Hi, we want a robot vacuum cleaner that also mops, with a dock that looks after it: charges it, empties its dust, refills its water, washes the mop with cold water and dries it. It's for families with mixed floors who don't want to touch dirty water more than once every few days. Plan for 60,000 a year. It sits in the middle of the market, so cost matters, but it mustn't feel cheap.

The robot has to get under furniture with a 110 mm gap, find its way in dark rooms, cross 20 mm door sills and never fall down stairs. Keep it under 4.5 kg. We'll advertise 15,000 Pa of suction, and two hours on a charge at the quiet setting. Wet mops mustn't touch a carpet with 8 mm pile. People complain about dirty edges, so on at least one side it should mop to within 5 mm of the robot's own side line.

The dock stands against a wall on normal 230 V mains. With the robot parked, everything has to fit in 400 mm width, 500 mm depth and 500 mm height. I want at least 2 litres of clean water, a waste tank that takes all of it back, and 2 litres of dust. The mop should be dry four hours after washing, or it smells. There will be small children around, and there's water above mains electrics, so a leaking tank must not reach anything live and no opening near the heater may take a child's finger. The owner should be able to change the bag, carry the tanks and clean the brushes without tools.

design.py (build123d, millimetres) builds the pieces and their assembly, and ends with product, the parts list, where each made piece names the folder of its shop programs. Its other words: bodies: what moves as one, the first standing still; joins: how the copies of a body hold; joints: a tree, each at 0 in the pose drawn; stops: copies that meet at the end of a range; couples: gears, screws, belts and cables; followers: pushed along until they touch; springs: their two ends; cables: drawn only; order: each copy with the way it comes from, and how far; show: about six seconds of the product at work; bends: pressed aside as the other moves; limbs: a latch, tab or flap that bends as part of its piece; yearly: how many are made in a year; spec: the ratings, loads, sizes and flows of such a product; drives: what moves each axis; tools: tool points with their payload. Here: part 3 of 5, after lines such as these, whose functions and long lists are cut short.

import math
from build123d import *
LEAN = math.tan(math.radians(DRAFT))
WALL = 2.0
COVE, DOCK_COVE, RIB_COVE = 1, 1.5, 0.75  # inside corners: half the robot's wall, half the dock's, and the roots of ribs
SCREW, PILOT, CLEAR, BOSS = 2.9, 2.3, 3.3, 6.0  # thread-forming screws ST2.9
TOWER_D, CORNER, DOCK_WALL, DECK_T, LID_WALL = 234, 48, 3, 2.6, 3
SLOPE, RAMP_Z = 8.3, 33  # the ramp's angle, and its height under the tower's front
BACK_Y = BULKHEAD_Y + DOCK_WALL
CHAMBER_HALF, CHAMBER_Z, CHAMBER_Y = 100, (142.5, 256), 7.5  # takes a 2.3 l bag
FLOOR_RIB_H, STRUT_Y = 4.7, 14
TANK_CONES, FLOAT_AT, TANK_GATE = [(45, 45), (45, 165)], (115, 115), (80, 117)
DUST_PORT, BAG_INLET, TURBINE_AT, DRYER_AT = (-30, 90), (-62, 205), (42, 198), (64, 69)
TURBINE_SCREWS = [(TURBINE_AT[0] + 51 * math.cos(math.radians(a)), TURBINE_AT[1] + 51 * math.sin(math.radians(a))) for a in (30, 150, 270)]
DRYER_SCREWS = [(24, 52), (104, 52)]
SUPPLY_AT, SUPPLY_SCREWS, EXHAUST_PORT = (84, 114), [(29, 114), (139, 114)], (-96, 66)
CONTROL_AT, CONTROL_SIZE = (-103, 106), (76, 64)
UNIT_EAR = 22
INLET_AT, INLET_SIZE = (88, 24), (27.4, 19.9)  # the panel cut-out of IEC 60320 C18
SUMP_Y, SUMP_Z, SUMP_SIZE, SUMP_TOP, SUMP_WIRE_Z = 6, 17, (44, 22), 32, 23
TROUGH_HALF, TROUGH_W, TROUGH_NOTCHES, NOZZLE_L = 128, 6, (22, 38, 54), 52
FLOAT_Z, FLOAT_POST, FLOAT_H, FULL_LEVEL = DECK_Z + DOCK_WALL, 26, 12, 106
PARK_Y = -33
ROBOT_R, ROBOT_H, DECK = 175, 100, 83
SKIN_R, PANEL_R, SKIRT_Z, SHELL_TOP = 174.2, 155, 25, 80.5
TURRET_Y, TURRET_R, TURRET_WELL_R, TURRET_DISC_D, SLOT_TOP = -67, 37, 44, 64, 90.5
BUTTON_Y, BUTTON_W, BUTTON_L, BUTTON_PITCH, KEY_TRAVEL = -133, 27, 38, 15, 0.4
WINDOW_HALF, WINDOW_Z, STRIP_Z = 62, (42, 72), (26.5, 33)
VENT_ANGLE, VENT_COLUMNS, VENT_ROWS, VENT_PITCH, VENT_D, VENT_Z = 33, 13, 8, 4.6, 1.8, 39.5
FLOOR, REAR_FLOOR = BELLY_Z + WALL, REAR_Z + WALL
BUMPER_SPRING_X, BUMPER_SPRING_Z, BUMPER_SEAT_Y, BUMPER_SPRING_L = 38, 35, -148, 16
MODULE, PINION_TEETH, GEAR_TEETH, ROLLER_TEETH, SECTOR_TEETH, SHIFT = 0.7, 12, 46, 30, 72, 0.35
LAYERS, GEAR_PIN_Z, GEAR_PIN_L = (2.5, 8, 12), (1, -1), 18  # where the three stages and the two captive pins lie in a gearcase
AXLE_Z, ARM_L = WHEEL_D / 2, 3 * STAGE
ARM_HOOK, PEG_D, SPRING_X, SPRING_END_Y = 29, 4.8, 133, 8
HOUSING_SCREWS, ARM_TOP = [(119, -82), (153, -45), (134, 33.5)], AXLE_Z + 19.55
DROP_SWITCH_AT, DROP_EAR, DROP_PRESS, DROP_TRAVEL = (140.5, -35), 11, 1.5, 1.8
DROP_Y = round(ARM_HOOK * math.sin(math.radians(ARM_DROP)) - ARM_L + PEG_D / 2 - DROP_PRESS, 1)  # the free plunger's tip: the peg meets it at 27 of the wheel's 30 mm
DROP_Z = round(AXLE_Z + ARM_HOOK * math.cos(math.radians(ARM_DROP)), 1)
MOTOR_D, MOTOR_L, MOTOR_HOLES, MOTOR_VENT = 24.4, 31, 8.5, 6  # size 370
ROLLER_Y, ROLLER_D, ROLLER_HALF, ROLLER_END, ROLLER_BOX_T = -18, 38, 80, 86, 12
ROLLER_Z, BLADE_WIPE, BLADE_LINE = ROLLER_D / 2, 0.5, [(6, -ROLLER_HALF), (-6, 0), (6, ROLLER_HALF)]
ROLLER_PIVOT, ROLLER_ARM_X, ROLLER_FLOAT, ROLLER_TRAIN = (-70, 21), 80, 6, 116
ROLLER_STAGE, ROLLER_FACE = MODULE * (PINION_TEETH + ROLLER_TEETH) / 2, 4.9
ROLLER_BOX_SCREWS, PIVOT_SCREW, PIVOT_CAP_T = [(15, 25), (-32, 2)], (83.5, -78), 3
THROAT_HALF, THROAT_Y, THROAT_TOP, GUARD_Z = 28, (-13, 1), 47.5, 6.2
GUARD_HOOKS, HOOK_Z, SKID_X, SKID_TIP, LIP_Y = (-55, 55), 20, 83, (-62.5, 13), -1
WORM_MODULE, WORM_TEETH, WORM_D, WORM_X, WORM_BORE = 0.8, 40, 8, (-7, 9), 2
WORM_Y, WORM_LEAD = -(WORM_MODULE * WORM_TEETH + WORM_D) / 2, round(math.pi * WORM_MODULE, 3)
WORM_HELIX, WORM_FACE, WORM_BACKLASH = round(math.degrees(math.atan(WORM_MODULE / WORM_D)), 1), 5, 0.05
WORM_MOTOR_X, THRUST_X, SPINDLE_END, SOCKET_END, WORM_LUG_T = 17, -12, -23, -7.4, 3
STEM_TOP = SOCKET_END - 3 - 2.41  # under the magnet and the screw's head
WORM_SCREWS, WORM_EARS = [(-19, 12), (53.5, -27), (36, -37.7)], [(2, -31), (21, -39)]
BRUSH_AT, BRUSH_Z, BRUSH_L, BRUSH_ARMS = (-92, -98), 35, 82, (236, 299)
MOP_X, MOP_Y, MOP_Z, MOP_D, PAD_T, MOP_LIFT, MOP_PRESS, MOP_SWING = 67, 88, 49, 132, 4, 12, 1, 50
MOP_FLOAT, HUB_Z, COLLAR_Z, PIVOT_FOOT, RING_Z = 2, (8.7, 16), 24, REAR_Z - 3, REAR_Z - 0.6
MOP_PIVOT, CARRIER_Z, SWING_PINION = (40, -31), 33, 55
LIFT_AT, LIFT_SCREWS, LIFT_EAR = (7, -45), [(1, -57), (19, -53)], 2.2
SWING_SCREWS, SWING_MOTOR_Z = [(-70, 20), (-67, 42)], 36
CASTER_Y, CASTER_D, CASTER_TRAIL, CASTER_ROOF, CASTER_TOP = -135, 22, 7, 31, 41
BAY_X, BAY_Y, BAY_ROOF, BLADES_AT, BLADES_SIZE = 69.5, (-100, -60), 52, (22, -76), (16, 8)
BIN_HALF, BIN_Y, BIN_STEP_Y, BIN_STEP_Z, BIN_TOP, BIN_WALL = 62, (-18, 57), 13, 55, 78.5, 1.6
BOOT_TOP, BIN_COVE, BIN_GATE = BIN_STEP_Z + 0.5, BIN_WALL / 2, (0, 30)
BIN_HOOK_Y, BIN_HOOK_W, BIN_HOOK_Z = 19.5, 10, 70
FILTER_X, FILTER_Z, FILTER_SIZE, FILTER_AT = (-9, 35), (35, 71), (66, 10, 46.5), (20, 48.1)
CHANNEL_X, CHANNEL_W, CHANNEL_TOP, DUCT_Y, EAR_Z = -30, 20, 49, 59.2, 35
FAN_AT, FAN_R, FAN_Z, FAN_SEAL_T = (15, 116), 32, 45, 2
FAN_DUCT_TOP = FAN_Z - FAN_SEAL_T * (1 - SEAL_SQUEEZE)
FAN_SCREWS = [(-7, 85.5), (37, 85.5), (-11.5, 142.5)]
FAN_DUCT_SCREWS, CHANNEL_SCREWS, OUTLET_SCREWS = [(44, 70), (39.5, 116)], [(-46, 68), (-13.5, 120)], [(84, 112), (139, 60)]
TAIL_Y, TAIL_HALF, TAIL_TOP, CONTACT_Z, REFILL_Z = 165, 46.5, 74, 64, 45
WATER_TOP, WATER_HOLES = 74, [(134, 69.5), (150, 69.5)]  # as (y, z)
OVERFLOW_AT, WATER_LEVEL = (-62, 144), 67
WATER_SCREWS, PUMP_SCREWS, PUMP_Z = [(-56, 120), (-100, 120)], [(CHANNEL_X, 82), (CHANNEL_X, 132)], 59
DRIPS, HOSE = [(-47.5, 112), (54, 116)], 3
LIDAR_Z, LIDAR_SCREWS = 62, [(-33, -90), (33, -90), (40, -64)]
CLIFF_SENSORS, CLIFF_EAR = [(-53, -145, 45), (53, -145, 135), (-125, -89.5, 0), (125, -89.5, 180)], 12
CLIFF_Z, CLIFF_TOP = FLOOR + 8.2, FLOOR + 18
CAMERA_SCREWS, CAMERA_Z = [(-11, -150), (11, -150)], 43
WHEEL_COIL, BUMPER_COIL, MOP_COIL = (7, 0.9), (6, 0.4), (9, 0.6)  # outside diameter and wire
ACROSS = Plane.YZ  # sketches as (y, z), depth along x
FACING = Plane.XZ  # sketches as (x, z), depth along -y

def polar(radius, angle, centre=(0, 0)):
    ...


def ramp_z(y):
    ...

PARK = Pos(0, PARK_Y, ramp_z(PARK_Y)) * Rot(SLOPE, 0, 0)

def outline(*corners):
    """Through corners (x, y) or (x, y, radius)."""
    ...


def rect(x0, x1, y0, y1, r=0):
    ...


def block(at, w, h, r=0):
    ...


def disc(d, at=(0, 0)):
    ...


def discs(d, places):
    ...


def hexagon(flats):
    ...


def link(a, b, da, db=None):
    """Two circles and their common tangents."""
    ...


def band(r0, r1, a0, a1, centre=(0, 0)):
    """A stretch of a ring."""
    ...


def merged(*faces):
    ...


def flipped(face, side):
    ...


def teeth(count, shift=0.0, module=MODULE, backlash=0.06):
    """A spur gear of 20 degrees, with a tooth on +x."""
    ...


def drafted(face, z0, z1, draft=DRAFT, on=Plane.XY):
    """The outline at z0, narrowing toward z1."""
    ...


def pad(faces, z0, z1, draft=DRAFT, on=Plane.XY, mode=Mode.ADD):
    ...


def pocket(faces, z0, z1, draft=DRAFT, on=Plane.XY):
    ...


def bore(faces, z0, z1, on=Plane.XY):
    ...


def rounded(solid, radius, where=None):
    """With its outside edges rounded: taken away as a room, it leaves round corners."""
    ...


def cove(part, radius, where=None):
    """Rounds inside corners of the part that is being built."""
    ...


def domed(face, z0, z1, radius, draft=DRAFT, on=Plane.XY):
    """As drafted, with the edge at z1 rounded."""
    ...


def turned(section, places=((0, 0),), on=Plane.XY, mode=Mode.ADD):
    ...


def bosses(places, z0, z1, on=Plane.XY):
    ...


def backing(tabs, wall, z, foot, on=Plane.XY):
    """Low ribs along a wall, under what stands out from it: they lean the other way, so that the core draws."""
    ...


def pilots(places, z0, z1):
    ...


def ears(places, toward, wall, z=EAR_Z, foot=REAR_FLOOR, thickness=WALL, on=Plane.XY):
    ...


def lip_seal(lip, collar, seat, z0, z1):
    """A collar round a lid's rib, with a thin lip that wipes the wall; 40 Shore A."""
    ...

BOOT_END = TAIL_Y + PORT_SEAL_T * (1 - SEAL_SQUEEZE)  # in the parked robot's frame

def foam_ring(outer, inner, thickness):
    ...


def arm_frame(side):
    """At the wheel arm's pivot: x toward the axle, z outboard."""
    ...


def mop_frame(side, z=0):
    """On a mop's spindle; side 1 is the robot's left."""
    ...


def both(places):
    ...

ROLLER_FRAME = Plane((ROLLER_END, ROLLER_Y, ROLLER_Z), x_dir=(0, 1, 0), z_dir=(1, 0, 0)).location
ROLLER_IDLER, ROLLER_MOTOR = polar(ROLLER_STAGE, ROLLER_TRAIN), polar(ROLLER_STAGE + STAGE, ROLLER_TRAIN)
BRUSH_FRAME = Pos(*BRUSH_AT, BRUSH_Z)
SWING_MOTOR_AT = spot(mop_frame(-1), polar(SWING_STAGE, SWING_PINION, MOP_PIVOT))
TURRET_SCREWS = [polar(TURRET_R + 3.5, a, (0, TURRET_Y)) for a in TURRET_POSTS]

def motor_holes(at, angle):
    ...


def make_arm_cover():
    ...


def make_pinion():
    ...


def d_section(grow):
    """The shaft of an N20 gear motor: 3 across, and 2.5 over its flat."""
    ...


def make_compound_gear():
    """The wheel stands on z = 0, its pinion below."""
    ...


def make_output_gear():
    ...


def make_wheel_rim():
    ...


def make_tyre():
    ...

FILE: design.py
def make_caster_wheel():
    r = CASTER_D / 2
    with BuildPart() as part:
        half = [(1.68, 7.1), (3.5, 7.1), (3.7, 1.2), (r - 3.3, 1.2), (r - 3.1, 6.5), (r - 1.6, 6.5), (r - 0.4, 3.5)]
        turned(half + [(r, 0)] + [(x, -z) for x, z in half[::-1]] + [(1.56, 0)])
    return part.part


# ---- The roller and its floating holder ----
def make_roller_housing():
    y, (pivot_y, pivot_z) = ROLLER_Y, ROLLER_PIVOT
    tunnel = lambda w: (drafted(rect(-ROLLER_END + WALL - w, ROLLER_END - WALL + w, y - 30, y + 30), GUARD_Z - (w == 0), 50) & drafted(outline((y - 21.2 - w, 0), (y + 21.2 + w, 0), (y + 20.7 + w, ROLLER_D + 1 + w, 19 + w), (y - 20.7 - w, ROLLER_D + 1 + w, 19 + w)), -99, 99, 0, ACROSS)).solid()
    throat = lambda w: rect(-THROAT_HALF - w, THROAT_HALF + w, THROAT_Y[0] - w, THROAT_Y[1] + w, 3 + w)
    screws = [(y + u, ROLLER_Z + v) for u, v in ROLLER_BOX_SCREWS]
    with BuildPart() as part:
        add(tunnel(WALL))
        pad(throat(1.7), 28, THROAT_TOP)
        # Arms with their trunnions, and the gearcase's bosses
        for s in (1, -1):
            arm = flipped(rect(ROLLER_ARM_X - 3.2, ROLLER_ARM_X, pivot_y - 5, y - 21), s)
            pad(arm, pivot_z, pivot_z + 5)
            pad(arm, pivot_z, pivot_z - 5)
            pad(disc(5, ROLLER_PIVOT), s * (ROLLER_ARM_X - 1), s * (ROLLER_ARM_X + 4), 0, ACROSS)
        pad(disc(BOSS, screws[1]), ROLLER_END - 10.4, ROLLER_END, 0, ACROSS)
        pad(rect(ROLLER_END - 10.4, ROLLER_END - 0.2, screws[0][0] - 3.1, screws[0][0] + 3.1), 33, screws[0][1] + 3)
        pad([block((x, y + s * 23), 10, 2) for x in GUARD_HOOKS for s in (1, -1)], HOOK_Z, HOOK_Z - 2, 0)
        backing([block((x, y), 10, 50) for x in GUARD_HOOKS], block((0, y), 200, 46.6), HOOK_Z - 2, GUARD_Z)
        backing([block((s * (ROLLER_ARM_X - 1.6), y - 20), 3.3, 10) for s in (1, -1)], block((0, y), 200, 46.8), pivot_z, GUARD_Z)
        add(tunnel(0), mode=Mode.SUBTRACT)
        pocket(throat(0), 20, THROAT_TOP + 1)
        bore(discs(PILOT, screws), ROLLER_END - 8.6, ROLLER_END + 1, ACROSS)
        # Slots for the gearcase's boss and the idle end's bush
        bore(link((y, -10), (y, ROLLER_Z), 16.4, 15.4), ROLLER_END - 3, ROLLER_END + 1, ACROSS)
        bore(link((y, -10), (y, ROLLER_Z), 13.2, 12.2), -ROLLER_END - 1, -ROLLER_END + 3, ACROSS)
    return part.part


def make_roller_guard():
    y = ROLLER_Y
    with BuildPart() as part:
        pad(rect(-ROLLER_END - 3, ROLLER_END - 0.3, y - 26, y + 26, 3), GUARD_Z, GUARD_Z - WALL, 0)
        chamfer(part.edges().group_by(Axis.Z)[0], 1)
        bore(rect(-ROLLER_HALF - 1.5, ROLLER_HALF + 1.5, y - 15.5, y + 15.5, 2), 0, 9)
        # Two skids lift it over a sill
        (tip_y, tip_z), sole = SKID_TIP, GUARD_Z - WALL
        skid = outline((y - 24.5, sole), (y - 24.5, GUARD_Z), (y - 26, GUARD_Z + 2.4), (tip_y + 3, tip_z + 2.4), (tip_y, tip_z + 2.4), (tip_y, tip_z), (y - 26, sole))
        add([(drafted(skid, -90, 90, 0, ACROSS) & drafted(rect(s * SKID_X - 1.6, s * SKID_X + 1.6, -80, 0), sole, 20)).solid() for s in (1, -1)])
        # Four latches, each over its window; their ramps let go at a pull of 20 N
        for s in (1, -1):
            hook = outline(*((y + s * u, z) for u, z in ((24.3, GUARD_Z - 0.5), (25.75, GUARD_Z - 0.5), (25.5, HOOK_Z + 3), (24.4, HOOK_Z + 3), (23.4, HOOK_Z + 1.1), (23.4, HOOK_Z + 0.65), (24.15, HOOK_Z - 0.1))))
            add([(drafted(hook, x - 6, x + 6, 0, ACROSS) & drafted(rect(x - 4, x + 4, -60, 20), 0, 30)).solid() for x in GUARD_HOOKS])
        bore([block((x, y + s * 23.29), 9, 2) for x in GUARD_HOOKS for s in (1, -1)], 0, GUARD_Z + 0.01)
    return part.part


def make_guard_lip():
    """Trails behind the roller, and shuts the suction opening toward the rear."""
    sole = GUARD_Z - WALL
    with BuildPart() as part:
        pad(block((0, LIP_Y + 3), 2 * ROLLER_HALF, 6), sole, sole - 1, 0)
        pad(block((0, LIP_Y + 0.5), 2 * ROLLER_HALF, 1), sole - 1, 0.3, 0)
    return part.part


def core_r(z):
    return 10.3 - (z + ROLLER_HALF) * LEAN


def make_roller_core():
    """Along z; the drive end is up."""
    h = ROLLER_HALF
    with BuildPart() as part:
        turned([(core_r(-h) - 1.8, -h), (core_r(-h), -h), (core_r(h + 1.4), h + 1.4), (0, h + 1.4), (0, h - 0.4), (core_r(h) - 1.8, h - 0.4)])
        pad(hexagon(7.1), h + 1, h + 6)
        pad(hexagon(7), h + 6, h + 10, 10)  # tapered, so that the roller tips out of its socket
        pocket(disc(3.2), h - 1, h + 7.5)
    return part.part


def make_roller_vanes():
    """Four rubber blades in a V, on a sleeve."""
    h = ROLLER_HALF
    with BuildPart() as part:
        chevron = outline(*((t + 0.8, z) for t, z in BLADE_LINE), *((t - 0.8, z) for t, z in BLADE_LINE[::-1]))
        blade = (drafted(chevron, 3, ROLLER_D, 0, ACROSS) & drafted(disc(ROLLER_D + 2 * BLADE_WIPE), -h, h, 0)).solid()
        add([Rot(0, 0, 45 + 90 * k) * blade for k in range(4)])
        turned([(0, -h), (core_r(-h) + 1.6, -h), (core_r(h) + 1.6, h), (0, h)])
        turned([(0, -h - 1), (core_r(-h - 1), -h - 1), (core_r(h + 1), h + 1), (0, h + 1)], mode=Mode.SUBTRACT)
    return part.part


def make_roller_cap():
    h, r = ROLLER_HALF, core_r(-ROLLER_HALF) - 1.8
    with BuildPart() as part:
        turned([(0, -h - 8), (2.6, -h - 8), (2.95, -h - 7.6), (3, -h - 2), (11.5, -h - 2), (11.6, -h), (r + 0.03, -h), (r - 0.03, -h + 5.3), (r - 0.35, -h + 6), (r - 1.7, -h + 6), (r - 1.8, -h), (1.4, -h), (1.3, -h - 6.4), (0, -h - 6.4)])
    return part.part


def make_roller_bush():
    """x runs aft and y up from the roller's axis."""
    foot = GUARD_Z - ROLLER_Z
    with BuildPart() as part:
        pad(link((0, -20), (0, 0), 12.6, 12) & rect(-9, 9, foot, 9), -ROLLER_END + 2.5, -ROLLER_END - 2.5)
        pad(rect(-9, 9, foot, 9, 2), -ROLLER_END + 2.3, -ROLLER_END + 3.8, 0)
        bore([disc(6.2), block((0, -8), 7, 5, 1)], -ROLLER_END - 3, -ROLLER_END + 5)
    return part.part


def roller_box(inset):
    return merged(link((0, 0), ROLLER_IDLER, 27.6 - 2 * inset, 38.6 - 2 * inset), link(ROLLER_MOTOR, ROLLER_IDLER, 28.4 - 2 * inset, 38.6 - 2 * inset))


def roller_box_lugs():
    return [link(at, ROLLER_IDLER, BOSS + 0.6, 9) for at in ROLLER_BOX_SCREWS]


def make_roller_case():
    with BuildPart() as part:
        pad(roller_box(0), ROLLER_BOX_T, 0)
        pad(discs(BOSS + 0.6, ROLLER_BOX_SCREWS), ROLLER_BOX_T, 0)
        pad([link(at, ROLLER_IDLER, 2.2) for at in ROLLER_BOX_SCREWS], ROLLER_BOX_T, 0)
        pad(disc(15.1), 0.5, -3, 0)
        pocket(roller_box(1.8), ROLLER_BOX_T + 0.1, WALL)
        pad([disc(5, ROLLER_IDLER), disc(14)], 1, LAYERS[0] - 0.2, 0)
        bore([disc(1.94, ROLLER_IDLER), disc(6.5, ROLLER_MOTOR), *discs(2.8, motor_holes(ROLLER_MOTOR, ROLLER_TRAIN))], -1, 3)
        pocket([disc(12.3), *discs(CLEAR + 0.2, ROLLER_BOX_SCREWS)], ROLLER_BOX_T + 0.1, -4)
    return part.part


def make_roller_case_cover():
    with BuildPart() as part:
        pad(merged(roller_box(0), *roller_box_lugs()), ROLLER_BOX_T, ROLLER_BOX_T + WALL, 0)
        ends = [band(10.7, 11.94, ROLLER_TRAIN + 125, ROLLER_TRAIN + 235), band(11.1, 12.34, ROLLER_TRAIN - 60, ROLLER_TRAIN + 60, ROLLER_MOTOR)]
        pad(ends, ROLLER_BOX_T + 0.5, ROLLER_BOX_T - 1.5, 0)  # locate it in the gearcase
        pad(disc(5.6, ROLLER_IDLER), ROLLER_BOX_T + 0.5, ROLLER_BOX_T - 0.3, 0)
        pad(discs(3, [polar(8.3, ROLLER_TRAIN + 180 + a) for a in (-45, 45)]), ROLLER_BOX_T + 0.5, LAYERS[0] + ROLLER_FACE + 0.25, 1)  # take the roller gear's end thrust
        pad(disc(5, ROLLER_IDLER), ROLLER_BOX_T + 1, ROLLER_BOX_T + 3.2, 0)
        bore([disc(2.1, ROLLER_IDLER), *discs(CLEAR, ROLLER_BOX_SCREWS)], 10, ROLLER_BOX_T + WALL + 0.1)
    return part.part


def make_roller_gear():
    z = LAYERS[0]
    with BuildPart() as part:
        pad(teeth(ROLLER_TEETH, -SHIFT), z, z + ROLLER_FACE, 0)
        turned([(0, -3), (5.6, -3), (5.9, -2.7), (5.9, z + 1), (0, z + 1)])
        pocket(hexagon(7.3), -4, z + 3.2)
        bore(disc(15.4) - disc(11.8), z + 2.4, z + 6)
    return part.part


def make_pivot_cap():
    """Its origin lies on the roller arm's trunnion."""
    screw = (0, PIVOT_SCREW[1] - ROLLER_PIVOT[0])
    with BuildPart() as part:
        pad(merged(rect(-3.2, 3.2, screw[1], 5), disc(6.4, screw)), 0, PIVOT_CAP_T, 0)
        add((drafted(disc(9.2), -4, 4, 0, ACROSS) & drafted(rect(-3.2, 3.2, -6, 6), 0, 6)).solid())
        bore(disc(5.3), -5, 5, ACROSS)
        bore(disc(CLEAR, screw), -1, 5)
    return part.part


def make_throat_boot():
    shape = lambda w: rect(-THROAT_HALF - w, THROAT_HALF + w, THROAT_Y[0] - w, THROAT_Y[1] + w, 3 + w)
    with BuildPart() as part:
        pad(shape(2.8), THROAT_TOP - 4, THROAT_TOP, 0)
        pad(shape(4.5), BOOT_TOP, THROAT_TOP, 12)
        bore(shape(1.2), THROAT_TOP - 5, THROAT_TOP)
        pocket(shape(3.5), BOOT_TOP + 1, THROAT_TOP - 0.2, 12)
    return part.part

# ---- Worm drives of the mops and the side brush: the spindle on z, the worm at z = 0 ----
def worm_half(way):
    """What the case and its cover share."""
    x0, x1, axis = WORM_MOTOR_X, WORM_MOTOR_X + MOTOR_L, (WORM_Y, 0)
    cradle = lambda d, a, b, z: (drafted(disc(d, axis), -20, 60, 0, ACROSS) & drafted(rect(a, b, -50, 10), z, way * 20)).solid()
    with BuildPart() as part:
        pad(disc(39), 0, way * 6.5)
        pad(rect(WORM_X[0] - 2.6, x0, WORM_Y - 7.3, -12, 2), 0, way * 7.3)
        add([cradle(MOTOR_D + 4, x0 - 2.2, x1 + 2.2, 0), cradle(9.8, THRUST_X - 1.7, WORM_X[0] - 1, 0)])
        pocket(disc(35.2), -way, way * 4.5)
        pocket(rect(WORM_X[0] - 0.6, x0 - 2.2, WORM_Y - 5.4, -14, 1), -way, way * 5.3)
        add(cradle(MOTOR_D, x0 - 0.15, x1 + 0.15, -way), mode=Mode.SUBTRACT)
        # The seat of the bearing that takes the worm's thrust both ways, and a window that cools the motor
        add(cradle(6.04, THRUST_X - 0.08, THRUST_X + 3.08, -way), mode=Mode.SUBTRACT)
        bore(disc(4.6, axis), THRUST_X - 3, 0, ACROSS)
        bore(rect(x0 + 10, x1 - 3, WORM_Y - 6, WORM_Y + 6, 2), way * 9, way * 16)
        bore(disc(6.6, axis), x0 - 3, x0 + 1, ACROSS)
        bore(disc(14, axis), x1 - 1, x1 + 3, ACROSS)
        pad(disc(14), way * 5, way * 2.7, 0)
    return part.part


def make_worm_case():
    with BuildPart() as part:
        add(worm_half(-1))
        pad(disc(15.1), -6, SPINDLE_END)
        pad(disc(2.8, (WORM_MOTOR_X + MOTOR_VENT, WORM_Y)), -13, -10.8, 0)  # keys the motor by its vent hole
        pad([*discs(BOSS + 0.2, WORM_SCREWS), block((51.5, -27), 3.6, 5.6)], 0, -8)
        pad([block((51, -28.5), 4, 3), block((36, -34.4), 2.4, 3.4), block((-16.4, 10.4), 2.4, 2.4), link(WORM_EARS[0], (2, -29.6), 7.2), outline((17, -43, 3.5), (25, -43, 3.5), (25, -33), (17, -33))], 0, -2, 0)
        turned([(0, 0), (2.2, 0), (2.2, 0.9), (1.9, 1.2), (0, 1.2)], WORM_SCREWS[:2])  # spigots that locate the cover
        pocket(disc(10.35), -2, SPINDLE_END - 1)
        pocket(discs(PILOT + 0.1, WORM_SCREWS), 2, -9)
        bore(discs(CLEAR, WORM_EARS), -9, 2)
    return part.part


def make_worm_cover():
    with BuildPart() as part:
        add(worm_half(1))
        pad(disc(10), 6, 8.5, 0)
        pad([*discs(BOSS + 0.8, WORM_SCREWS), block((51, -28.5), 4, 3), block((36, -34.4), 4, 3.4), block((-16.6, 10.5), 2.4, 2.4)], 0, WORM_LUG_T, 0)
        bore(disc(6.2), 0, 9)
        bore(discs(CLEAR, WORM_SCREWS), -1, WORM_LUG_T + 1)
        bore(discs(4.5, WORM_SCREWS[:2]), -1, 1.4)
    return part.part


def worm_groove():
    """Its width at the root, and its depth."""
    depth = 2.25 * WORM_MODULE
    return round(WORM_LEAD / 2 - 2.5 * WORM_MODULE * math.tan(math.radians(20)) + 0.07, 2), depth


def make_worm():
    """Single start, right hand, along z; the groove faces +x at z = 0."""
    r, (root, depth), flare = WORM_D / 2 + WORM_MODULE, worm_groove(), math.tan(math.radians(20))
    with BuildPart() as part:
        turned([(WORM_BORE / 2, WORM_X[0]), (r, WORM_X[0]), (r, WORM_X[1]), (WORM_BORE / 2 + 0.3, WORM_X[1]), (WORM_BORE / 2, WORM_X[1] - 0.3)])
        wide = root / 2 + (depth + 0.2) * flare
        section = Plane.XZ * outline((r - depth, -root / 2), (r + 0.2, -wide), (r + 0.2, wide), (r - depth, root / 2))
        turn = Solid.sweep(section, Edge.make_helix(WORM_LEAD, WORM_LEAD, r - depth / 2), is_frenet=True)
        for k in range(-4, 4):
            add(Pos(0, 0, k * WORM_LEAD) * turn, mode=Mode.SUBTRACT)
    return part.part


def make_worm_wheel(hobbed=True):
    """Its teeth slant at the worm's lead angle, and run in grease; they are hobbed into a moulded blank."""
    twist = math.degrees(WORM_FACE * math.tan(math.radians(WORM_HELIX)) / (WORM_MODULE * WORM_TEETH / 2))
    with BuildPart() as part:
        if hobbed:
            foot = Pos(0, 0, -WORM_FACE / 2) * Rot(0, 0, -twist / 2) * teeth(WORM_TEETH, 0, WORM_MODULE, WORM_BACKLASH)
            add(Solid.extrude_linear_with_rotation(foot, (0, 0, -WORM_FACE / 2), (0, 0, WORM_FACE), twist))
        else:
            pad(disc(WORM_MODULE * (WORM_TEETH + 2) - 0.1), -WORM_FACE / 2, WORM_FACE / 2, 0)
        bore(disc(26.4) - disc(12), 0, 3)
        turned([(0, SPINDLE_END), (4.6, SPINDLE_END), (4.85, SPINDLE_END + 0.4), (5.05, -2), (3, 2), (3, 8), (2.7, 8.5), (0, 8.5)])
        pocket(hexagon(6.3), SPINDLE_END - 0.1, SOCKET_END - 2.9)
        bore(disc(4.9), SOCKET_END - 3, SOCKET_END)
        pocket(disc(3), 9, SOCKET_END + WALL)
    return part.part


def hex_stem(z):
    """Plugs into a worm wheel whose teeth lie at z; a screw in its tip is drawn by the magnet there."""
    top = z + STEM_TOP
    pad(hexagon(5.95), z + SPINDLE_END - 0.5, top)
    bore(disc(PILOT), top - 8.6, top + 1)


def make_mop_stem():
    """The disc slides on its lower hexagon, between the shoulder and a washer."""
    top, shoulder, foot = MOP_Z + SPINDLE_END - 0.2, HUB_Z[1] + MOP_FLOAT, HUB_Z[0] - MOP_FLOAT
    with BuildPart() as part:
        turned([(0, shoulder), (3.65, shoulder), (3.75, COLLAR_Z), (5.5, COLLAR_Z), (5.5, top), (0, top)])
        pad(hexagon(5.95), shoulder + 0.3, foot)
        hex_stem(MOP_Z)
        pocket(disc(PILOT - 0.1), MOP_Z + STEM_TOP - 8, COLLAR_Z - 2, 1)
        turned([(0, foot), (PILOT / 2, foot), (PILOT / 2, foot + 8), (1, COLLAR_Z - 3.5), (0, COLLAR_Z - 3.5)], mode=Mode.SUBTRACT)
    return part.part


def make_mop_disc():
    r, z, (z0, z1) = MOP_D / 2 - 3, PAD_T, HUB_Z
    with BuildPart() as part:
        turned([(10, z), (r, z), (r - 0.1, z + 3), (r - 1.9, z + 3), (r - 2, z + 1.8), (10.7, z + 1.8), (7, z0 - 0.4), (5.6, z0 + 2), (5.5, z1), (0, z1), (0, z0), (4.8, z0), (4.9, z0 - 1.4)])
        bore([band(24, r - 8, 60 * k + 7, 60 * k + 53) for k in range(6)], 0, 9)  # water drips through to the pad
        pocket(hexagon(6.25), z1 + 0.1, z0 - 0.1)
    return part.part


def make_mop_pad():
    with BuildPart() as part:
        pad(disc(MOP_D), 0, PAD_T, 0)
        bore(disc(26), -1, PAD_T + 1)
    return part.part


def make_side_brush():
    """Its soft arms would droop by 0.9, and so bear on the floor."""
    top, tip = BRUSH_Z + SPINDLE_END - 0.4, 0.1
    with BuildPart() as part:
        turned([(0, top), (12, top, 2), (14, 6), (12, 6), (10.6, top - 2), (0, top - 2)])
        hex_stem(BRUSH_Z)
        for a in BRUSH_ARMS:
            turn = Rot(0, 0, a)
            pad(outline((11.8, 6.4), (24, 6.4), (54, tip), (57, tip), (57, tip + 2.8), (54.5, tip + 2.8), (24.5, 9), (11.8, 9)), -2, 2, 0, Plane(turn * FACING.location))
            pad([turn * link((55.5, k * 1.3), polar(BRUSH_L - 0.6 - 0.6 * abs(k), k * 2.1), 1.3, 1.1) for k in (-1, 0, 1)], tip, tip + 2.8, 0)
    return part.part


def make_mop_carrier():
    z, foot = CARRIER_Z, REAR_FLOOR + 0.05
    sector = (Pos(*MOP_PIVOT) * Rot(0, 0, SWING_PINION) * teeth(SECTOR_TEETH, -SHIFT)) & band(3, 30, SWING_PINION - MOP_SWING - 7.5, SWING_PINION + 7.5, MOP_PIVOT)
    plate = outline((-10, -6), (-10, -28, 3), (-2.8, -30), (-2.8, -61, 3), (21.5, -58, 3), (27, -41), (44, -38, 3), (48, -28), (36, -18), (8, 8))
    with BuildPart() as part:
        pad(merged(plate, sector.face(), disc(24)), z - 3, z, 0)
        turned([(7.7, RING_Z - 2.3), (9.2, RING_Z - 2.3), (9.52, RING_Z - 1.7), (9.56, foot), (11.6, foot), (11.7, z - 1), (9.7, z), (9.6, MOP_Z - 7 - MOP_PRESS), (7.75, MOP_Z - 7 - MOP_PRESS)])
        turned([(0, PIVOT_FOOT), (2.7, PIVOT_FOOT), (3, PIVOT_FOOT + 0.4), (3, foot), (4.9, foot), (5, z - 1), (0, z - 1)], [MOP_PIVOT])
        pad(discs(BOSS, LIFT_SCREWS), z - 1, foot + 0.15, 0)
        pocket(disc(15.7), MOP_Z - 7, RING_Z - 4)
        bore(discs(PILOT, LIFT_SCREWS), 19, z + 1)
        pilots([MOP_PIVOT], PIVOT_FOOT - 0.1, z + 1)
    return part.part


# ---- Bin, air ways and water ----
def bin_plan(inset):
    return rect(-BIN_HALF + inset, BIN_HALF - inset, BIN_Y[0] + inset, BIN_Y[1] - inset, max(3 - inset, 1))


def flap_window(grow=0):
    return block((CHANNEL_X, 38.5), 15 + 2 * grow, 16 + 2 * grow, 2)


def make_bin():
    step = lambda w: domed(rect(-99, 99, -99, BIN_STEP_Y + w), 0, BIN_STEP_Z + w, BIN_COVE + w)
    throat = lambda w: rect(-THROAT_HALF - w, THROAT_HALF + w, THROAT_Y[0] - w, THROAT_Y[1] + w, 3 + w)
    back, front, half = BIN_Y[1] - BIN_WALL, FILTER_AT[1] - FILTER_SIZE[1] / 2, FILTER_SIZE[0] / 2
    with BuildPart() as part:
        add(drafted(bin_plan(0), BIN_TOP, REAR_FLOOR) - step(0))
        add(drafted(bin_plan(BIN_WALL), BIN_TOP + 0.1, REAR_FLOOR + BIN_WALL) - step(BIN_WALL), mode=Mode.SUBTRACT)
        pad(throat(0.6), BIN_STEP_Z + 1, BIN_STEP_Z + 9)  # keeps the dirt from falling back
        cove(part, BIN_COVE)
        pocket(throat(-0.8), BIN_STEP_Z - 1, BIN_STEP_Z + 10)
        # Rails for the filter
        rails = [block((FILTER_AT[0] + s * (half + 1.7), (front + back) / 2 - 0.95), 2.2, back - front + 2.7) for s in (1, -1)] + [block((FILTER_AT[0] + s * (half - 0.5), front - 1.1), 6.6, 2.2) for s in (1, -1)]
        pad(rails, REAR_FLOOR + 1, BIN_TOP - 10)
        cove(part, 0.6, lambda p: p.Y > front + 2 and p.Z < BIN_TOP - 11)
        pad([block((s * BIN_HALF, BIN_HOOK_Y), 2, BIN_HOOK_W + 2) for s in (1, -1)], BIN_TOP, BIN_HOOK_Z)  # lugs for the lid's hooks
        bore([rect(*FILTER_X, *FILTER_Z, 2), flap_window()], -back + 1, -BIN_Y[1] - 1, FACING)
    return part.part


def make_bin_lid():
    with BuildPart() as part:
        pad(bin_plan(0), BIN_TOP, BIN_TOP + 1.8, 0)
        pad(bin_plan(4.9), BIN_TOP + 0.5, BIN_TOP - 3, 0)
        add(domed(bin_plan(6.2), BIN_TOP - 4, BIN_TOP, RIB_COVE, 0), mode=Mode.SUBTRACT)
        # Two hooks, each under its window, carry the bin; their tails are prised outward to open it
        x, z = BIN_HALF, BIN_HOOK_Z - 0.05
        pad([block((s * (x + 0.7), BIN_HOOK_Y), 3.4, BIN_HOOK_W + 4) for s in (1, -1)], BIN_TOP, BIN_TOP + 1.8, 0)
        hook = outline((x + 1.15, BIN_TOP), (x + 2.4, BIN_TOP), (x + 2.29, z - 3), (x + 1.5, z - 3), (x + 0.1, z - 0.6), (x + 0.1, z), (x + 1.05, z))
        add([(drafted(flipped(hook, s), 0, -40, 0, FACING) & drafted(block((0, BIN_HOOK_Y), 200, BIN_HOOK_W), BIN_TOP, z - 4)).solid() for s in (1, -1)])
        bore([block((s * (x + 0.55), BIN_HOOK_Y), 1.2, BIN_HOOK_W + 0.4) for s in (1, -1)], BIN_TOP, BIN_TOP + 2)
        # Two finger wells to lift it by
        pad([block((x, 25), 23, 33, 8) for x in (-22, 22)], BIN_TOP + 0.5, BIN_TOP - 7.6, 10)
        pocket([block((x, 25), 20.3, 30.3, 6.6) for x in (-22, 22)], BIN_TOP + 2, BIN_TOP - 6, 10)
    return part.part


def make_bin_lid_seal():
    return lip_seal(bin_plan(BIN_WALL - 0.4), bin_plan(3.2), bin_plan(4.9), BIN_TOP - 3, BIN_TOP)


def make_filter_seal():
    """Flat; sketched as (x, z) on the filter's back."""
    width, _, height = FILTER_SIZE
    height -= BIN_COVE
    middle = (FILTER_AT[0], REAR_FLOOR + BIN_WALL + BIN_COVE + height / 2)
    return foam_ring(block(middle, width, height, 1), block(middle, width - 9, height - 9, 2), 3)


def make_fan_seal():
    return foam_ring(disc(39), disc(29), FAN_SEAL_T)


def make_bin_gasket():
    """Flat; sketched as (x, z) on the bin's back."""
    with BuildPart() as part:
        pad(rect(CHANNEL_X - 15, FILTER_X[1] + 5, REAR_FLOOR + 0.2, FILTER_Z[1] + 5, 2), 0, 4, 0)
        bore([rect(*FILTER_X, *FILTER_Z, 2), rect(CHANNEL_X - 10, CHANNEL_X + 10, REAR_FLOOR - 3, 52, 2)], -1, 5)
    return part.part


def make_bin_flap():
    with BuildPart() as part:
        pad(rect(CHANNEL_X - 9, CHANNEL_X + 9, 29, 51, 2), 0, 1, 0)
    return part.part


def lead_in(top, height):
    """Bevels a duct's top edge, over which the bin's gasket slides down."""
    bore(outline((DUCT_Y, top - height), (DUCT_Y + 2, top), (DUCT_Y + 2, top + 1), (DUCT_Y, top + 1)), -60, 60, ACROSS)


def make_fan_duct():
    x, z = FAN_AT[0], REAR_FLOOR
    riser = lambda w: rect(FILTER_X[0] - 2.4 - w, FILTER_X[1] + 2.4 + w, DUCT_Y + 1.8 - w, 74 + w, 1.6 + w)
    run = lambda w: merged(rect(x - 16 - w, x + 16 + w, 68, FAN_AT[1]), disc(37 + 2 * w, FAN_AT))
    with BuildPart() as part:
        pad(riser(1.8), z, FILTER_Z[1] + 4)
        pad(run(1.8), z, FAN_DUCT_TOP)
        cove(part, COVE)
        ears(FAN_DUCT_SCREWS, ((36, 70), (30, FAN_AT[1])), merged(riser(2), run(2)))
        add([domed(riser(0), z - 1, FILTER_Z[1] + 2.2, COVE), domed(run(0), z - 1, FAN_DUCT_TOP - 1.8, COVE)], mode=Mode.SUBTRACT)
        bore([disc(28, FAN_AT), *discs(CLEAR, FAN_DUCT_SCREWS)], EAR_Z - 1, FAN_Z)
        bore(rect(*FILTER_X, *FILTER_Z, 2), -DUCT_Y + 1, -DUCT_Y - 3, FACING)
        lead_in(FILTER_Z[1] + 4, 1.8)
    return part.part


def make_emptying_channel():
    x, half, lip = CHANNEL_X, CHANNEL_W / 2, 56
    with BuildPart() as part:
        pad(rect(x - half - 1.8, x + half + 1.8, DUCT_Y, TAIL_Y - WALL - 0.05), REAR_FLOOR, lip)
        # Behind its mouth the roof lies lower; the lip that is left shuts the top of the bin gasket's opening
        add(domed(rect(x - 20, x + 20, DUCT_Y + 2.4, TAIL_Y + 9), lip + 1, CHANNEL_TOP + 1.8, COVE), mode=Mode.SUBTRACT)
        ears(CHANNEL_SCREWS, [(x, y) for _, y in CHANNEL_SCREWS], rect(x - half - 2, x + half + 2, 0, TAIL_Y))
        add(domed(rect(x - half, x + half, 50, 170), REAR_FLOOR - 1, CHANNEL_TOP, COVE), mode=Mode.SUBTRACT)
        bore(discs(CLEAR, CHANNEL_SCREWS), EAR_Z - 1, EAR_Z + 3)
        bosses(PUMP_SCREWS, CHANNEL_TOP + 1.8, PUMP_Z)
        lead_in(lip, 1.3)
    return part.part


def outlet_plan(w):
    edge = outline((FAN_AT[0] + FAN_R + 2.2 - w, 126 - w), (92 - w / 2, 117.5 - w), (136.5 - w, 79 - w / 2), (148 - w / 2, 57 - w), (180, 57 - w), (180, 150 + w), (FAN_AT[0] + FAN_R + 2.2 - w, 150 + w))
    return (edge & disc(2 * (SKIN_R - 5 + w))).face()


def make_outlet_duct():
    with BuildPart() as part:
        pad(outlet_plan(1.8), REAR_FLOOR, 76)
        ears(OUTLET_SCREWS, ((86, 121), (148, 63)), outlet_plan(2))
        add(rounded(drafted(outlet_plan(0), REAR_FLOOR - 1, 74.2), COVE, lambda p: p.Z > REAR_FLOOR), mode=Mode.SUBTRACT)
        bore(discs(CLEAR, OUTLET_SCREWS), EAR_Z - 1, EAR_Z + 3)
        pocket(band(160, 180, VENT_ANGLE - 9.6, VENT_ANGLE + 10), REAR_FLOOR - 1, 73.5)
        bore(rect(129, 147, FAN_Z + 2, FAN_Z + 17, 2), FAN_AT[0] + FAN_R - 1, FAN_AT[0] + FAN_R + 4, ACROSS)
    return part.part


def make_exhaust_foam():
    with BuildPart() as part:
        pad(rect(-25, 25, 0, 47.2, 2), 0, 6, 0)
    return part.part


def water_plan(inset):
    return (rect(-130, -44 - inset, 125.2 + inset, 160.5 - inset) & disc(2 * (SKIN_R - 4 - inset))).face() & rect(-108 + inset, 0, 0, 200)


def make_water_tank():
    with BuildPart() as part:
        pad(water_plan(0), WATER_TOP, REAR_FLOOR)
        ears(WATER_SCREWS, [(x, 127) for x, y in WATER_SCREWS], water_plan(-0.5), EAR_Z + WALL, WATER_TOP, -WALL)
        pocket(water_plan(1.5), WATER_TOP + 0.1, REAR_FLOOR + 1.5)
        # The standpipe vents the tank, and spills onto the right mop what the dock fills in too much
        pad(disc(6.6, OVERFLOW_AT), REAR_FLOOR + 1, WATER_LEVEL)
        pocket(disc(3.6, OVERFLOW_AT), REAR_FLOOR - 1, WATER_LEVEL + 1)
        bore(discs(CLEAR, WATER_SCREWS), EAR_Z - 1, EAR_Z + 3)
        bore(discs(HOSE, WATER_HOLES), -48, -42, ACROSS)
    return part.part


def make_water_lid():
    with BuildPart() as part:
        pad(water_plan(0), WATER_TOP, WATER_TOP + 1.5, 0)
        pad(water_plan(1.6), WATER_TOP + 0.5, WATER_TOP - 1.5, 0)
        bore(water_plan(2.8), WATER_TOP - 2, WATER_TOP)
    return part.part


def make_coil(outer, wire, length):
    with BuildPart() as part:
        pad(disc(outer) - disc(outer - 2 * wire), 0, length, 0)
    return part.part


WHEEL_SPRING_L = ARM_L + SPRING_END_Y - PEG_D / 2


def make_wheel_spring():
    return make_coil(*WHEEL_COIL, WHEEL_SPRING_L)


def make_mop_spring():
    return make_coil(*MOP_COIL, COLLAR_Z - HUB_Z[1])


def make_bumper_spring():
    return make_coil(*BUMPER_COIL, BUMPER_SPRING_L)


# ---- Bought parts, modelled simply ----
def round_part(*section):
    with BuildPart() as part:
        turned(list(section))
    return part.part


def make_screw(length=9.5):
    return round_part((0, -length), (0.3, -length), (SCREW / 2, 2.32 - length), (SCREW / 2, 0), (2.75, 0), (2.75, 1.39), (1.8, 2.41), (0, 2.41))


def make_motor_screw():
    return round_part((0, -5), (1.25, -5), (1.25, 0), (2.5, 0), (2.5, 1.2), (1.6, 2.1), (0, 2.1))


def make_washer():
    return round_part((2.15, 0), (4.5, 0), (4.5, 0.8), (2.15, 0.8))


def make_pin(d, length):
    r = d / 2
    return round_part((0, 0), (r - 0.2, 0), (r, 0.2), (r, length - 0.2), (r - 0.2, length), (0, length))


def make_ring(inner, outer, width):
    return round_part((inner / 2, 0), (outer / 2, 0), (outer / 2, width), (inner / 2, width))


def make_foot():
    return round_part((0, -1), (4.2, -1), (5, 0), (0, 0))


def make_lamp():
    with BuildPart() as part:
        turned([(0, 0), (1.9, 0), (1.9, 1), (1.5, 1), (1.5, 3.7), (1.1, 4.7), (0, 5.2)])
        pad([block((x, 0), 0.5, 0.5) for x in (-1.27, 1.27)], -4, 0, 0)
    return part.part


def make_motor(tapped=True, encoder=False):
    """Size 370: the shaft leaves the face at z = 0."""
    with BuildPart() as part:
        turned([(1.03, 1.7), (3.15, 1.7), (3.15, 0), (MOTOR_D / 2, 0, 0.8), (MOTOR_D / 2, -MOTOR_L), (3, -MOTOR_L), (3, -MOTOR_L - 1.5), (0, -MOTOR_L - 1.5), (0, 2 - MOTOR_L), (1.03, 2 - MOTOR_L)])
        if tapped:
            bore(discs(2.5, motor_holes((0, 0), 0)), -4.5, 1)
        else:
            bore(disc(3, (0, -MOTOR_VENT)), -13, -10, FACING)
        if encoder:
            pad(disc(23), -MOTOR_L - 1, -MOTOR_L - 2.6, 0)
            pad([disc(10), block((8, 0), 4, 12)], -MOTOR_L - 2.6, -MOTOR_L - 6.5, 0)
    return part.part


def make_swing_shaft():
    with BuildPart() as part:
        pad(disc(3), -1, 10, 0)
        pad(d_section(0), -7.6, -1, 0)
    return part.part


def make_shaft(back, out):
    return round_part((0, -back), (1, -back), (1, out - 0.3), (0.7, out), (0, out))


def make_worm_shaft():
    """Its knurl stands 0.02 proud under the worm."""
    back, out, (z0, z1) = MOTOR_L - 2.1, WORM_MOTOR_X - THRUST_X, (WORM_MOTOR_X - WORM_X[1] + 2, WORM_MOTOR_X - WORM_X[0] - 2)
    return round_part((0, -back), (1, -back), (1, z0), (1.02, z0), (1.02, z1 - 0.5), (1, z1), (1, out - 0.3), (0.7, out), (0, out))


def make_swing_motor():
    """Stands on its flange at z = 0, with the shaft down."""
    lugs = [(x - SWING_MOTOR_AT[0], y - SWING_MOTOR_AT[1]) for x, y in SWING_SCREWS]
    with BuildPart() as part:
        pad(merged(link(lugs[0], (0, 0), 6.4, 9), link((0, 0), lugs[1], 9.2, 6.4)), 0, WALL, 0)
        pad(block((0, 0), 12, 10, 0.5), WALL, 17, 0)
        pad(disc(12) & block((0, 0), 14, 10), 17, 32, 0)
        bore(discs(CLEAR, lugs), -1, 3)
        bore(disc(3.06), -1, 10.1)
    return part.part


def make_lift_unit():
    """In the worm drive's frame, standing at z = 0."""
    with BuildPart() as part:
        pad(merged(block(LIFT_AT, 11, 11, 1), *(link(at, LIFT_AT, 7 + k / 5) for k, at in enumerate(LIFT_SCREWS))), 0, LIFT_EAR, 0)
        pad(block(LIFT_AT, 11, 11, 1), LIFT_EAR, 5.95 - MOP_PRESS, 0)
        pad(block(LIFT_AT, 8, 8, 1), 4, 15 + MOP_LIFT, 0)
        pad(block(LIFT_AT, 11, 11, 1), 14.05 + MOP_LIFT, 18 + MOP_LIFT, 0)
        pad(disc(11, LIFT_AT), 18 + MOP_LIFT, 32 + MOP_LIFT, 0)
        bore(discs(CLEAR, LIFT_SCREWS), -1, 3)
    return part.part


def make_lift_carriage():
    with BuildPart() as part:
        pad(outline((-1.3, -27.8, 2), (6, -27.8), (14, -35), (24.5, -35.5), (24.5, -43, 2), (14, -51.5), (-1.3, -51.5)), 6, 14, 0)
        bore([block(LIFT_AT, 8.2, 8.2, 1), *discs(PILOT, WORM_EARS)], 5, 15)
    return part.part


def make_fan():
    with BuildPart() as part:
        pad(merged(disc(2 * FAN_R, FAN_AT), rect(FAN_AT[0], FAN_AT[0] + FAN_R + 0.2, 127, FAN_AT[1] + FAN_R)), FAN_Z, FAN_Z + 19, 0)
        fillet(part.edges().group_by(Axis.Z)[-1], 3)
        pad([link(at, FAN_AT, 7) for at in FAN_SCREWS], FAN_Z, FAN_Z + WALL, 0)
        pad(disc(34, FAN_AT), FAN_Z, FAN_Z + 28, 0)
        pad(block(FAN_AT, 30, 36, 4), FAN_Z + 28, FAN_Z + 30, 0)
        bore(merged(disc(2 * FAN_R - 4, FAN_AT), rect(FAN_AT[0], FAN_AT[0] + FAN_R + 1, 130, FAN_AT[1] + FAN_R - 2.2)), FAN_Z + 2, FAN_Z + 16)
        bore(disc(27, FAN_AT), FAN_Z - 2, FAN_Z + 3)
        bore(disc(4.06, FAN_AT), FAN_Z, FAN_Z + 26.1)
        bore(discs(CLEAR, FAN_SCREWS), FAN_Z - 1, FAN_Z + 3)
    return part.part


def make_impeller():
    with BuildPart() as part:
        turned([(0, 8), (4, 10), (24, 14.4), (24, 15.6), (2, 15.9), (2, 26), (0, 26)])
        pad([Rot(0, 0, 40 * k) * link((10, 0), polar(23, 38), 1) for k in range(9)], 4, 15, 0)
    return part.part


def make_lidar():
    centre = (0, TURRET_Y)
    with BuildPart() as part:
        pad(link(centre, (-46, TURRET_Y), 66, 26), LIDAR_Z + 3, SHELL_TOP - 4, 0)
        pad(disc(66, centre), LIDAR_Z, SHELL_TOP - 1, 0)
        pad(disc(24, (-46, TURRET_Y)), LIDAR_Z - 6, LIDAR_Z + 3, 0)
        pad([link(at, centre, 7) for at in LIDAR_SCREWS], LIDAR_Z, LIDAR_Z + WALL, 0)
        bore(discs(CLEAR, LIDAR_SCREWS), LIDAR_Z - 1, LIDAR_Z + 3)
        bore(discs(10.5, TURRET_SCREWS) + discs(6.4, LIDAR_SCREWS), LIDAR_Z + WALL + 0.5, DECK)
        bore(disc(30.1, centre), LIDAR_Z + 5.9, DECK)
    return part.part


def make_lidar_head():
    with BuildPart() as part:
        turned([(12, LIDAR_Z + 6), (15, LIDAR_Z + 6), (15, SHELL_TOP - 0.7), (31.5, SHELL_TOP - 0.7), (31.5, ROBOT_H - 5.5, 2), (0, ROBOT_H - 5.5), (0, SHELL_TOP), (12, SHELL_TOP)])
        bore(discs(5.5, [(-10, DECK + 3.8), (10, DECK + 3.8)]), -40, -24, ACROSS)
    return part.part


def make_camera():
    with BuildPart() as part:
        pad(rect(-35.5, 35.5, -160.5, -153.5, 2), CAMERA_Z, WINDOW_Z[1] - 3, 0)
        pad([link(at, (at[0], -156), 7) for at in CAMERA_SCREWS], CAMERA_Z, CAMERA_Z + WALL, 0)
        bore(discs(8, [(x, 57) for x in (-29, 0, 29)]), 159, 161, FACING)
        bore(discs(CLEAR, CAMERA_SCREWS), CAMERA_Z - 1, CAMERA_Z + 3)
    return part.part


def make_cliff_sensor():
    with BuildPart() as part:
        pad(block((0, 0), 12, 6, 2), CLIFF_Z - 1.9, CLIFF_Z, 0)
        pad(block((0.5, 0), 13, 6, 2), CLIFF_Z, CLIFF_TOP, 0)
        pad(link((4, 0), (CLIFF_EAR, 0), 6.4), CLIFF_Z, CLIFF_Z + WALL, 0)
        bore(disc(CLEAR, (CLIFF_EAR, 0)), FLOOR, CLIFF_Z + 3)
    return part.part


def make_drop_switch():
    """Stands on the wheel housing at z = 0, with its plunger toward -y."""
    axis, neck = (0, DROP_Z - ARM_TOP - WALL), DROP_Y - DROP_SWITCH_AT[1] + 9
    with BuildPart() as part:
        pad(rect(-3, 3, -6, 7), 0, 10.2, 0)
        pad(link((0, 5), (0, DROP_EAR), 6), 8.2, 10.2, 0)
        bore(disc(CLEAR, (0, DROP_EAR)), 7, 11)
        bore(disc(3.06, axis), 7, -neck, FACING)
        bore(disc(4.6, axis), -neck, -neck - 1 - DROP_TRAVEL, FACING)
    return part.part


def make_drop_plunger():
    """It stands out until the wheel hangs free."""
    return round_part((0, 0), (1.5, 0, 0.4), (1.5, 9), (2.2, 9), (2.2, 10), (0, 10))


def make_box(w, d, h, r=0.5):
    with BuildPart() as part:
        pad(block((0, 0), w, d, r), 0, h, 0)
    return part.part


def make_battery():
    """Its contacts lie in the recess on its top."""
    with BuildPart() as part:
        pad(block((0, 18.9), 38.6, 37.8, 8), -68.5, 68.5, 0, ACROSS)
        bore(block((BLADES_AT[0], BLADES_AT[1] - sum(BAY_Y) / 2), BLADES_SIZE[0] + 1.4, BLADES_SIZE[1] - 0.2, 1), 31, 38)
    return part.part


def make_blades():
    """Snaps into the bay's roof from above, and the pack plugs onto it as it goes in."""
    w, d = BLADES_SIZE
    with BuildPart() as part:
        pad(block((0, 0), w + 3, d + 3, 1), WALL, WALL + 5, 0)
        pad(block((0, 0), w - 0.2, d - 0.2, 1), WALL, -6, 0)
        barbs(w / 2, -0.05, -3)
    return part.part


def make_bump_sensor():
    with BuildPart() as part:
        pad(block((0, 0), 15, 5), 0, 9, 0)
        bore(block((0, 0), 8.4, 6), 2, 10)
    return part.part


def make_button_switch():
    with BuildPart() as part:
        pad(block((0, 0), 6, 6), 0, 3.6, 0)
        bore(disc(3.5), 1, 4)
    return part.part


def make_button_plunger():
    return round_part((0, 1 + KEY_TRAVEL), (1.7, 1 + KEY_TRAVEL), (1.7, 13), (0, 13))


def make_dosing_pump():
    (x, y0), (_, y1) = PUMP_SCREWS
    with BuildPart() as part:
        pad(link((x, y0), (x, y1), 7), PUMP_Z, PUMP_Z + WALL, 0)
        pad(rect(x - 9, x + 9, y0 + 5, y0 + 22, 3), PUMP_Z, PUMP_Z + 16, 0)
        pad(disc(15, (x, PUMP_Z + 8)), -y0 - 22, -y1 + 5, 0, FACING)
        bore(discs(CLEAR, PUMP_SCREWS), PUMP_Z - 1, PUMP_Z + 3)
    return part.part


def bulkhead_unit(body, depth, screws, centre):
    """A unit whose ears lie on the bulkhead's bosses."""
    with BuildPart() as part:
        pad(body, -BACK_Y - 8, -BACK_Y - 8 - depth, 0, FACING)
        pad([link(at, centre, 7) for at in screws], -BACK_Y - 8, -BACK_Y - 10, 0, FACING)
        bore(discs(CLEAR, screws), -BACK_Y - 7, -BACK_Y - 11, FACING)
    return part.part


def unit_ears(at):
    return [(at[0], at[1] - UNIT_EAR), (at[0], at[1] + UNIT_EAR)]


def make_pump(at, d, depth):
    return bulkhead_unit(disc(d, at), depth, unit_ears(at), at)


def make_turbine():
    with BuildPart() as part:
        add(bulkhead_unit(disc(90, TURBINE_AT), 24, TURBINE_SCREWS, TURBINE_AT))
        pad(disc(80, TURBINE_AT), -BACK_Y - 4, -BACK_Y - 8, 0, FACING)
        pad(block(TURBINE_AT, 66, 58, 14), -BACK_Y - 32, -BACK_Y - 68, 0, FACING)
        pad(disc(26, TURBINE_AT), -BACK_Y - 68, -BACK_Y - 76, 0, FACING)
        bore(disc(38, TURBINE_AT), -BACK_Y, -BACK_Y - 20, FACING)
    return part.part


def make_dryer():
    middle = (DRYER_AT[0], 62)
    with BuildPart() as part:
        add(bulkhead_unit(block(middle, 68, 48, 12), 26, DRYER_SCREWS, (DRYER_AT[0], DRYER_SCREWS[0][1])))
        pad(block(DRYER_AT, 50, 15, 3), -BACK_Y, -BACK_Y - 9, 0, FACING)
        bore(block(DRYER_AT, 38, 9, 3), -BACK_Y + 1, -BACK_Y - 20, FACING)
        bore(disc(30, middle), -BACK_Y - 16, -BACK_Y - 40, FACING)
    return part.part


def make_supply():
    with BuildPart() as part:
        add(bulkhead_unit(block(SUPPLY_AT, 100, 52, 2), 30, SUPPLY_SCREWS, SUPPLY_AT))
    return part.part


def make_mains_inlet():
    (w, h), face, y = INLET_SIZE, 1 - TOWER_D, TOWER_D - 1.05 - DOCK_WALL
    with BuildPart() as part:
        pad(block(INLET_AT, w + 3, h + 3, 2), face - 1, face, 0, FACING)
        pad(block(INLET_AT, w - 0.2, h - 0.2, 2), face, face + 23, 0, FACING)
        # Two sprung barbs catch behind the wall
        for s in (1, -1):
            edge = INLET_AT[0] + s * w / 2
            pad(outline((edge - s * 0.3, y), (edge + s * 0.5, y), (edge - s * 0.3, y - 5)), INLET_AT[1] - 3, INLET_AT[1] + 3, 0)
        bore(block(INLET_AT, w - 3, h - 3.6, 3), face - 2, face + 17, FACING)
    return part.part


def make_bag():
    middle = (0, sum(CHAMBER_Z) / 2)
    with BuildPart() as part:
        pad(block(middle, 194, 101, 12), -STRUT_Y - 0.5, -136, 0, FACING)
        bore(block(middle, 192, 99, 11), -STRUT_Y - 1.5, -135, FACING)
        pad(block(BAG_INLET, 56, 70, 5), -136, -138, 0, FACING)
        bore(disc(31.1, BAG_INLET), -134, -139, FACING)
    return part.part


def make_tall_float():
    """A full tank lifts its head, and with it the magnet in its foot."""
    neck = FULL_LEVEL - 18
    return round_part((3.7, 0), (9, 0), (9, 5), (5.8, 6), (5.8, neck), (15, neck + 2), (15, FULL_LEVEL), (4.8, FULL_LEVEL), (4.8, FLOAT_H), (3.7, FLOAT_H))


def make_plug_in(length):
    """A round unit that snaps into the bulkhead, between its collar and two sprung barbs."""
    with BuildPart() as part:
        turned([(0, -6), (5, -6), (5, 0), (3.9, 0), (3.9, length), (0, length)])
        barbs(4, DOCK_WALL + 0.05, DOCK_WALL + 3)
    return part.part


def barbs(r, z0, z1):
    pad([outline((s * (r - 0.5), z0), (s * (r + 0.4), z0), (s * (r - 0.5), z1)) for s in (1, -1)], -1, 1, 0, FACING)


def make_nozzle():
    """It reaches in between the mops, and its mouth points down at the tray's gutter."""
    with BuildPart() as part:
        turned([(1, -8), (2, -8), (2, -3.5), (2.9, -3), (2.9, DOCK_WALL), (4, DOCK_WALL), (2.4, NOZZLE_L), (0, NOZZLE_L), (0, NOZZLE_L - 1.5), (1, NOZZLE_L - 1.5)])
        barbs(3, -0.05, -2.8)
        bore(disc(1.8, (0, NOZZLE_L - 3)), 0, 4, FACING)
    return part.part


def make_outlet_valve():
    """Its barbs catch over its seat's rim, and water enters by its side ports."""
    with BuildPart() as part:
        turned([(2, 0), (6.91, 0), (6.91, 7), (6.7, 7.5), (6.7, 12), (0, 12), (0, 8), (2, 8)])
        barbs(6.85, 7.85, 11.5)
        bore(disc(3.8, (0, 4.7)), -8, 8, FACING)
    return part.part


def make_check_valve():
    """It shuts a standpipe while the tank is carried."""
    return round_part((3, -8), (5.6, -8), (5.95, -7), (5.95, 0), (7.5, 0), (7.5, 1.2), (3, 1.2))


def make_elbow():
    """One tail rises into the clean tank's seal, the other points along -x."""
    with BuildPart() as part:
        turned([(0, -4.2), (4.2, -4.2), (4.2, 15), (3.6, 17), (0, 17)])
        pad(disc(7), 0, -16, 0, ACROSS)
        bore(disc(5), -2.6, 18)
        bore(disc(4.6), 0, -17, ACROSS)
    return part.part


def meshed(angle, count, mate, toward=0):
    """The angle of a gear that meshes with one at that angle."""
    return toward + 180 + 180 / mate - (angle - toward) * count / mate


def down(places, z, frame=Location()):
    return [frame * Pos(x, y, z) for x, y in places]


def up(places, z, frame=Location()):
    return [frame * Pos(x, y, z) * Rot(180, 0, 0) for x, y in places]


def aft(places, y):
    """Facing the back, at places (x, z)."""
    return [Pos(x, y, z) * Rot(-90, 0, 0) for x, z in places]


def forward(places, y):
    return [Pos(x, y, z) * Rot(90, 0, 0) for x, z in places]

def on_boot(port):
    """Where a boot's axis leaves its slanted end."""
    slope = math.radians(SLOPE)
    return PARK * forward([(port[0], (port[1] - ramp_z(PARK_Y) - BOOT_END * math.sin(slope)) / math.cos(slope))], BOOT_END)[0]


SIDES = (1, -1)
ARMS = [PARK * arm_frame(s) for s in SIDES]
ROLLER = PARK * ROLLER_FRAME
WORMS = [PARK * mop_frame(s, MOP_Z) for s in SIDES] + [PARK * BRUSH_FRAME]
MOPS = [PARK * mop_frame(s) for s in SIDES]
CASTER = PARK * Pos(0, CASTER_Y)
FIRST_ANGLE = meshed(0, PINION_TEETH, GEAR_TEETH)
SECOND_ANGLE = meshed(FIRST_ANGLE, PINION_TEETH, GEAR_TEETH)
WHEEL_ANGLE = meshed(SECOND_ANGLE, PINION_TEETH, GEAR_TEETH)
IDLER_ANGLE = meshed(0, PINION_TEETH, GEAR_TEETH, ROLLER_TRAIN + 180)
ROLLER_ANGLE = meshed(IDLER_ANGLE, PINION_TEETH, ROLLER_TEETH, ROLLER_TRAIN + 180)
SWING_ANGLE = meshed(SWING_PINION - 90, SECTOR_TEETH, PINION_TEETH, SWING_PINION - 90)
WHEELS = [f * Pos(ARM_L, 0) * Rot(0, 0, WHEEL_ANGLE) for f in ARMS]
ROLLER_AXIS = ROLLER * Pos(0, 0, -ROLLER_END)
WORM_AXES = [f * Plane((0, WORM_Y, 0), x_dir=(0, 1, 0), z_dir=(1, 0, 0)).location for f in WORMS]
CONTROL = Plane((CONTROL_AT[0], BACK_Y + 8, CONTROL_AT[1]), x_dir=(-1, 0, 0), z_dir=(0, 1, 0)).location
FLOATS = both([FLOAT_AT])
SUMP_SENSOR_X = SUMP_SIZE[0] / 2 + DOCK_WALL - (SUMP_TOP - DOCK_WALL - SUMP_Z) * LEAN

if __name__ == "__main__":
    screw, short_screw, long_screw, motor_screw, washer = make_screw(), make_screw(8), make_screw(22), make_motor_screw(), make_washer()
    magnet, spindle_magnet, gear_pin, pinion, compound_gear = make_pin(6, 3), make_pin(5, 3), make_pin(2, GEAR_PIN_L), make_pinion(), make_compound_gear()
    arm_cover, output_gear, wheel_rim, tyre, wheel_spring = make_arm_cover(), make_output_gear(), make_wheel_rim(), make_tyre(), make_wheel_spring()
    wheel_motor, wheel_shaft, inner_ring, outer_ring = make_motor(encoder=True), make_shaft(MOTOR_L - 2.1, 15.6), make_ring(10, 12.9, 5), make_ring(13, 19, 5)
    worm_case, worm_cover, worm, worm_wheel, worm_motor, worm_shaft = make_worm_case(), make_worm_cover(), make_worm(), make_worm_wheel(), make_motor(False), make_worm_shaft()
    thrust_inner, thrust_outer, mop_stem, mop_spring, push_on_ring = make_ring(1.995, 3.5, 3), make_ring(3.6, 6, 3), make_mop_stem(), make_mop_spring(), make_ring(19, 28, 0.45)
    mop_carrier, lift_unit, lift_carriage, mop_disc, mop_pad = make_mop_carrier(), make_lift_unit(), make_lift_carriage(), make_mop_disc(), make_mop_pad()
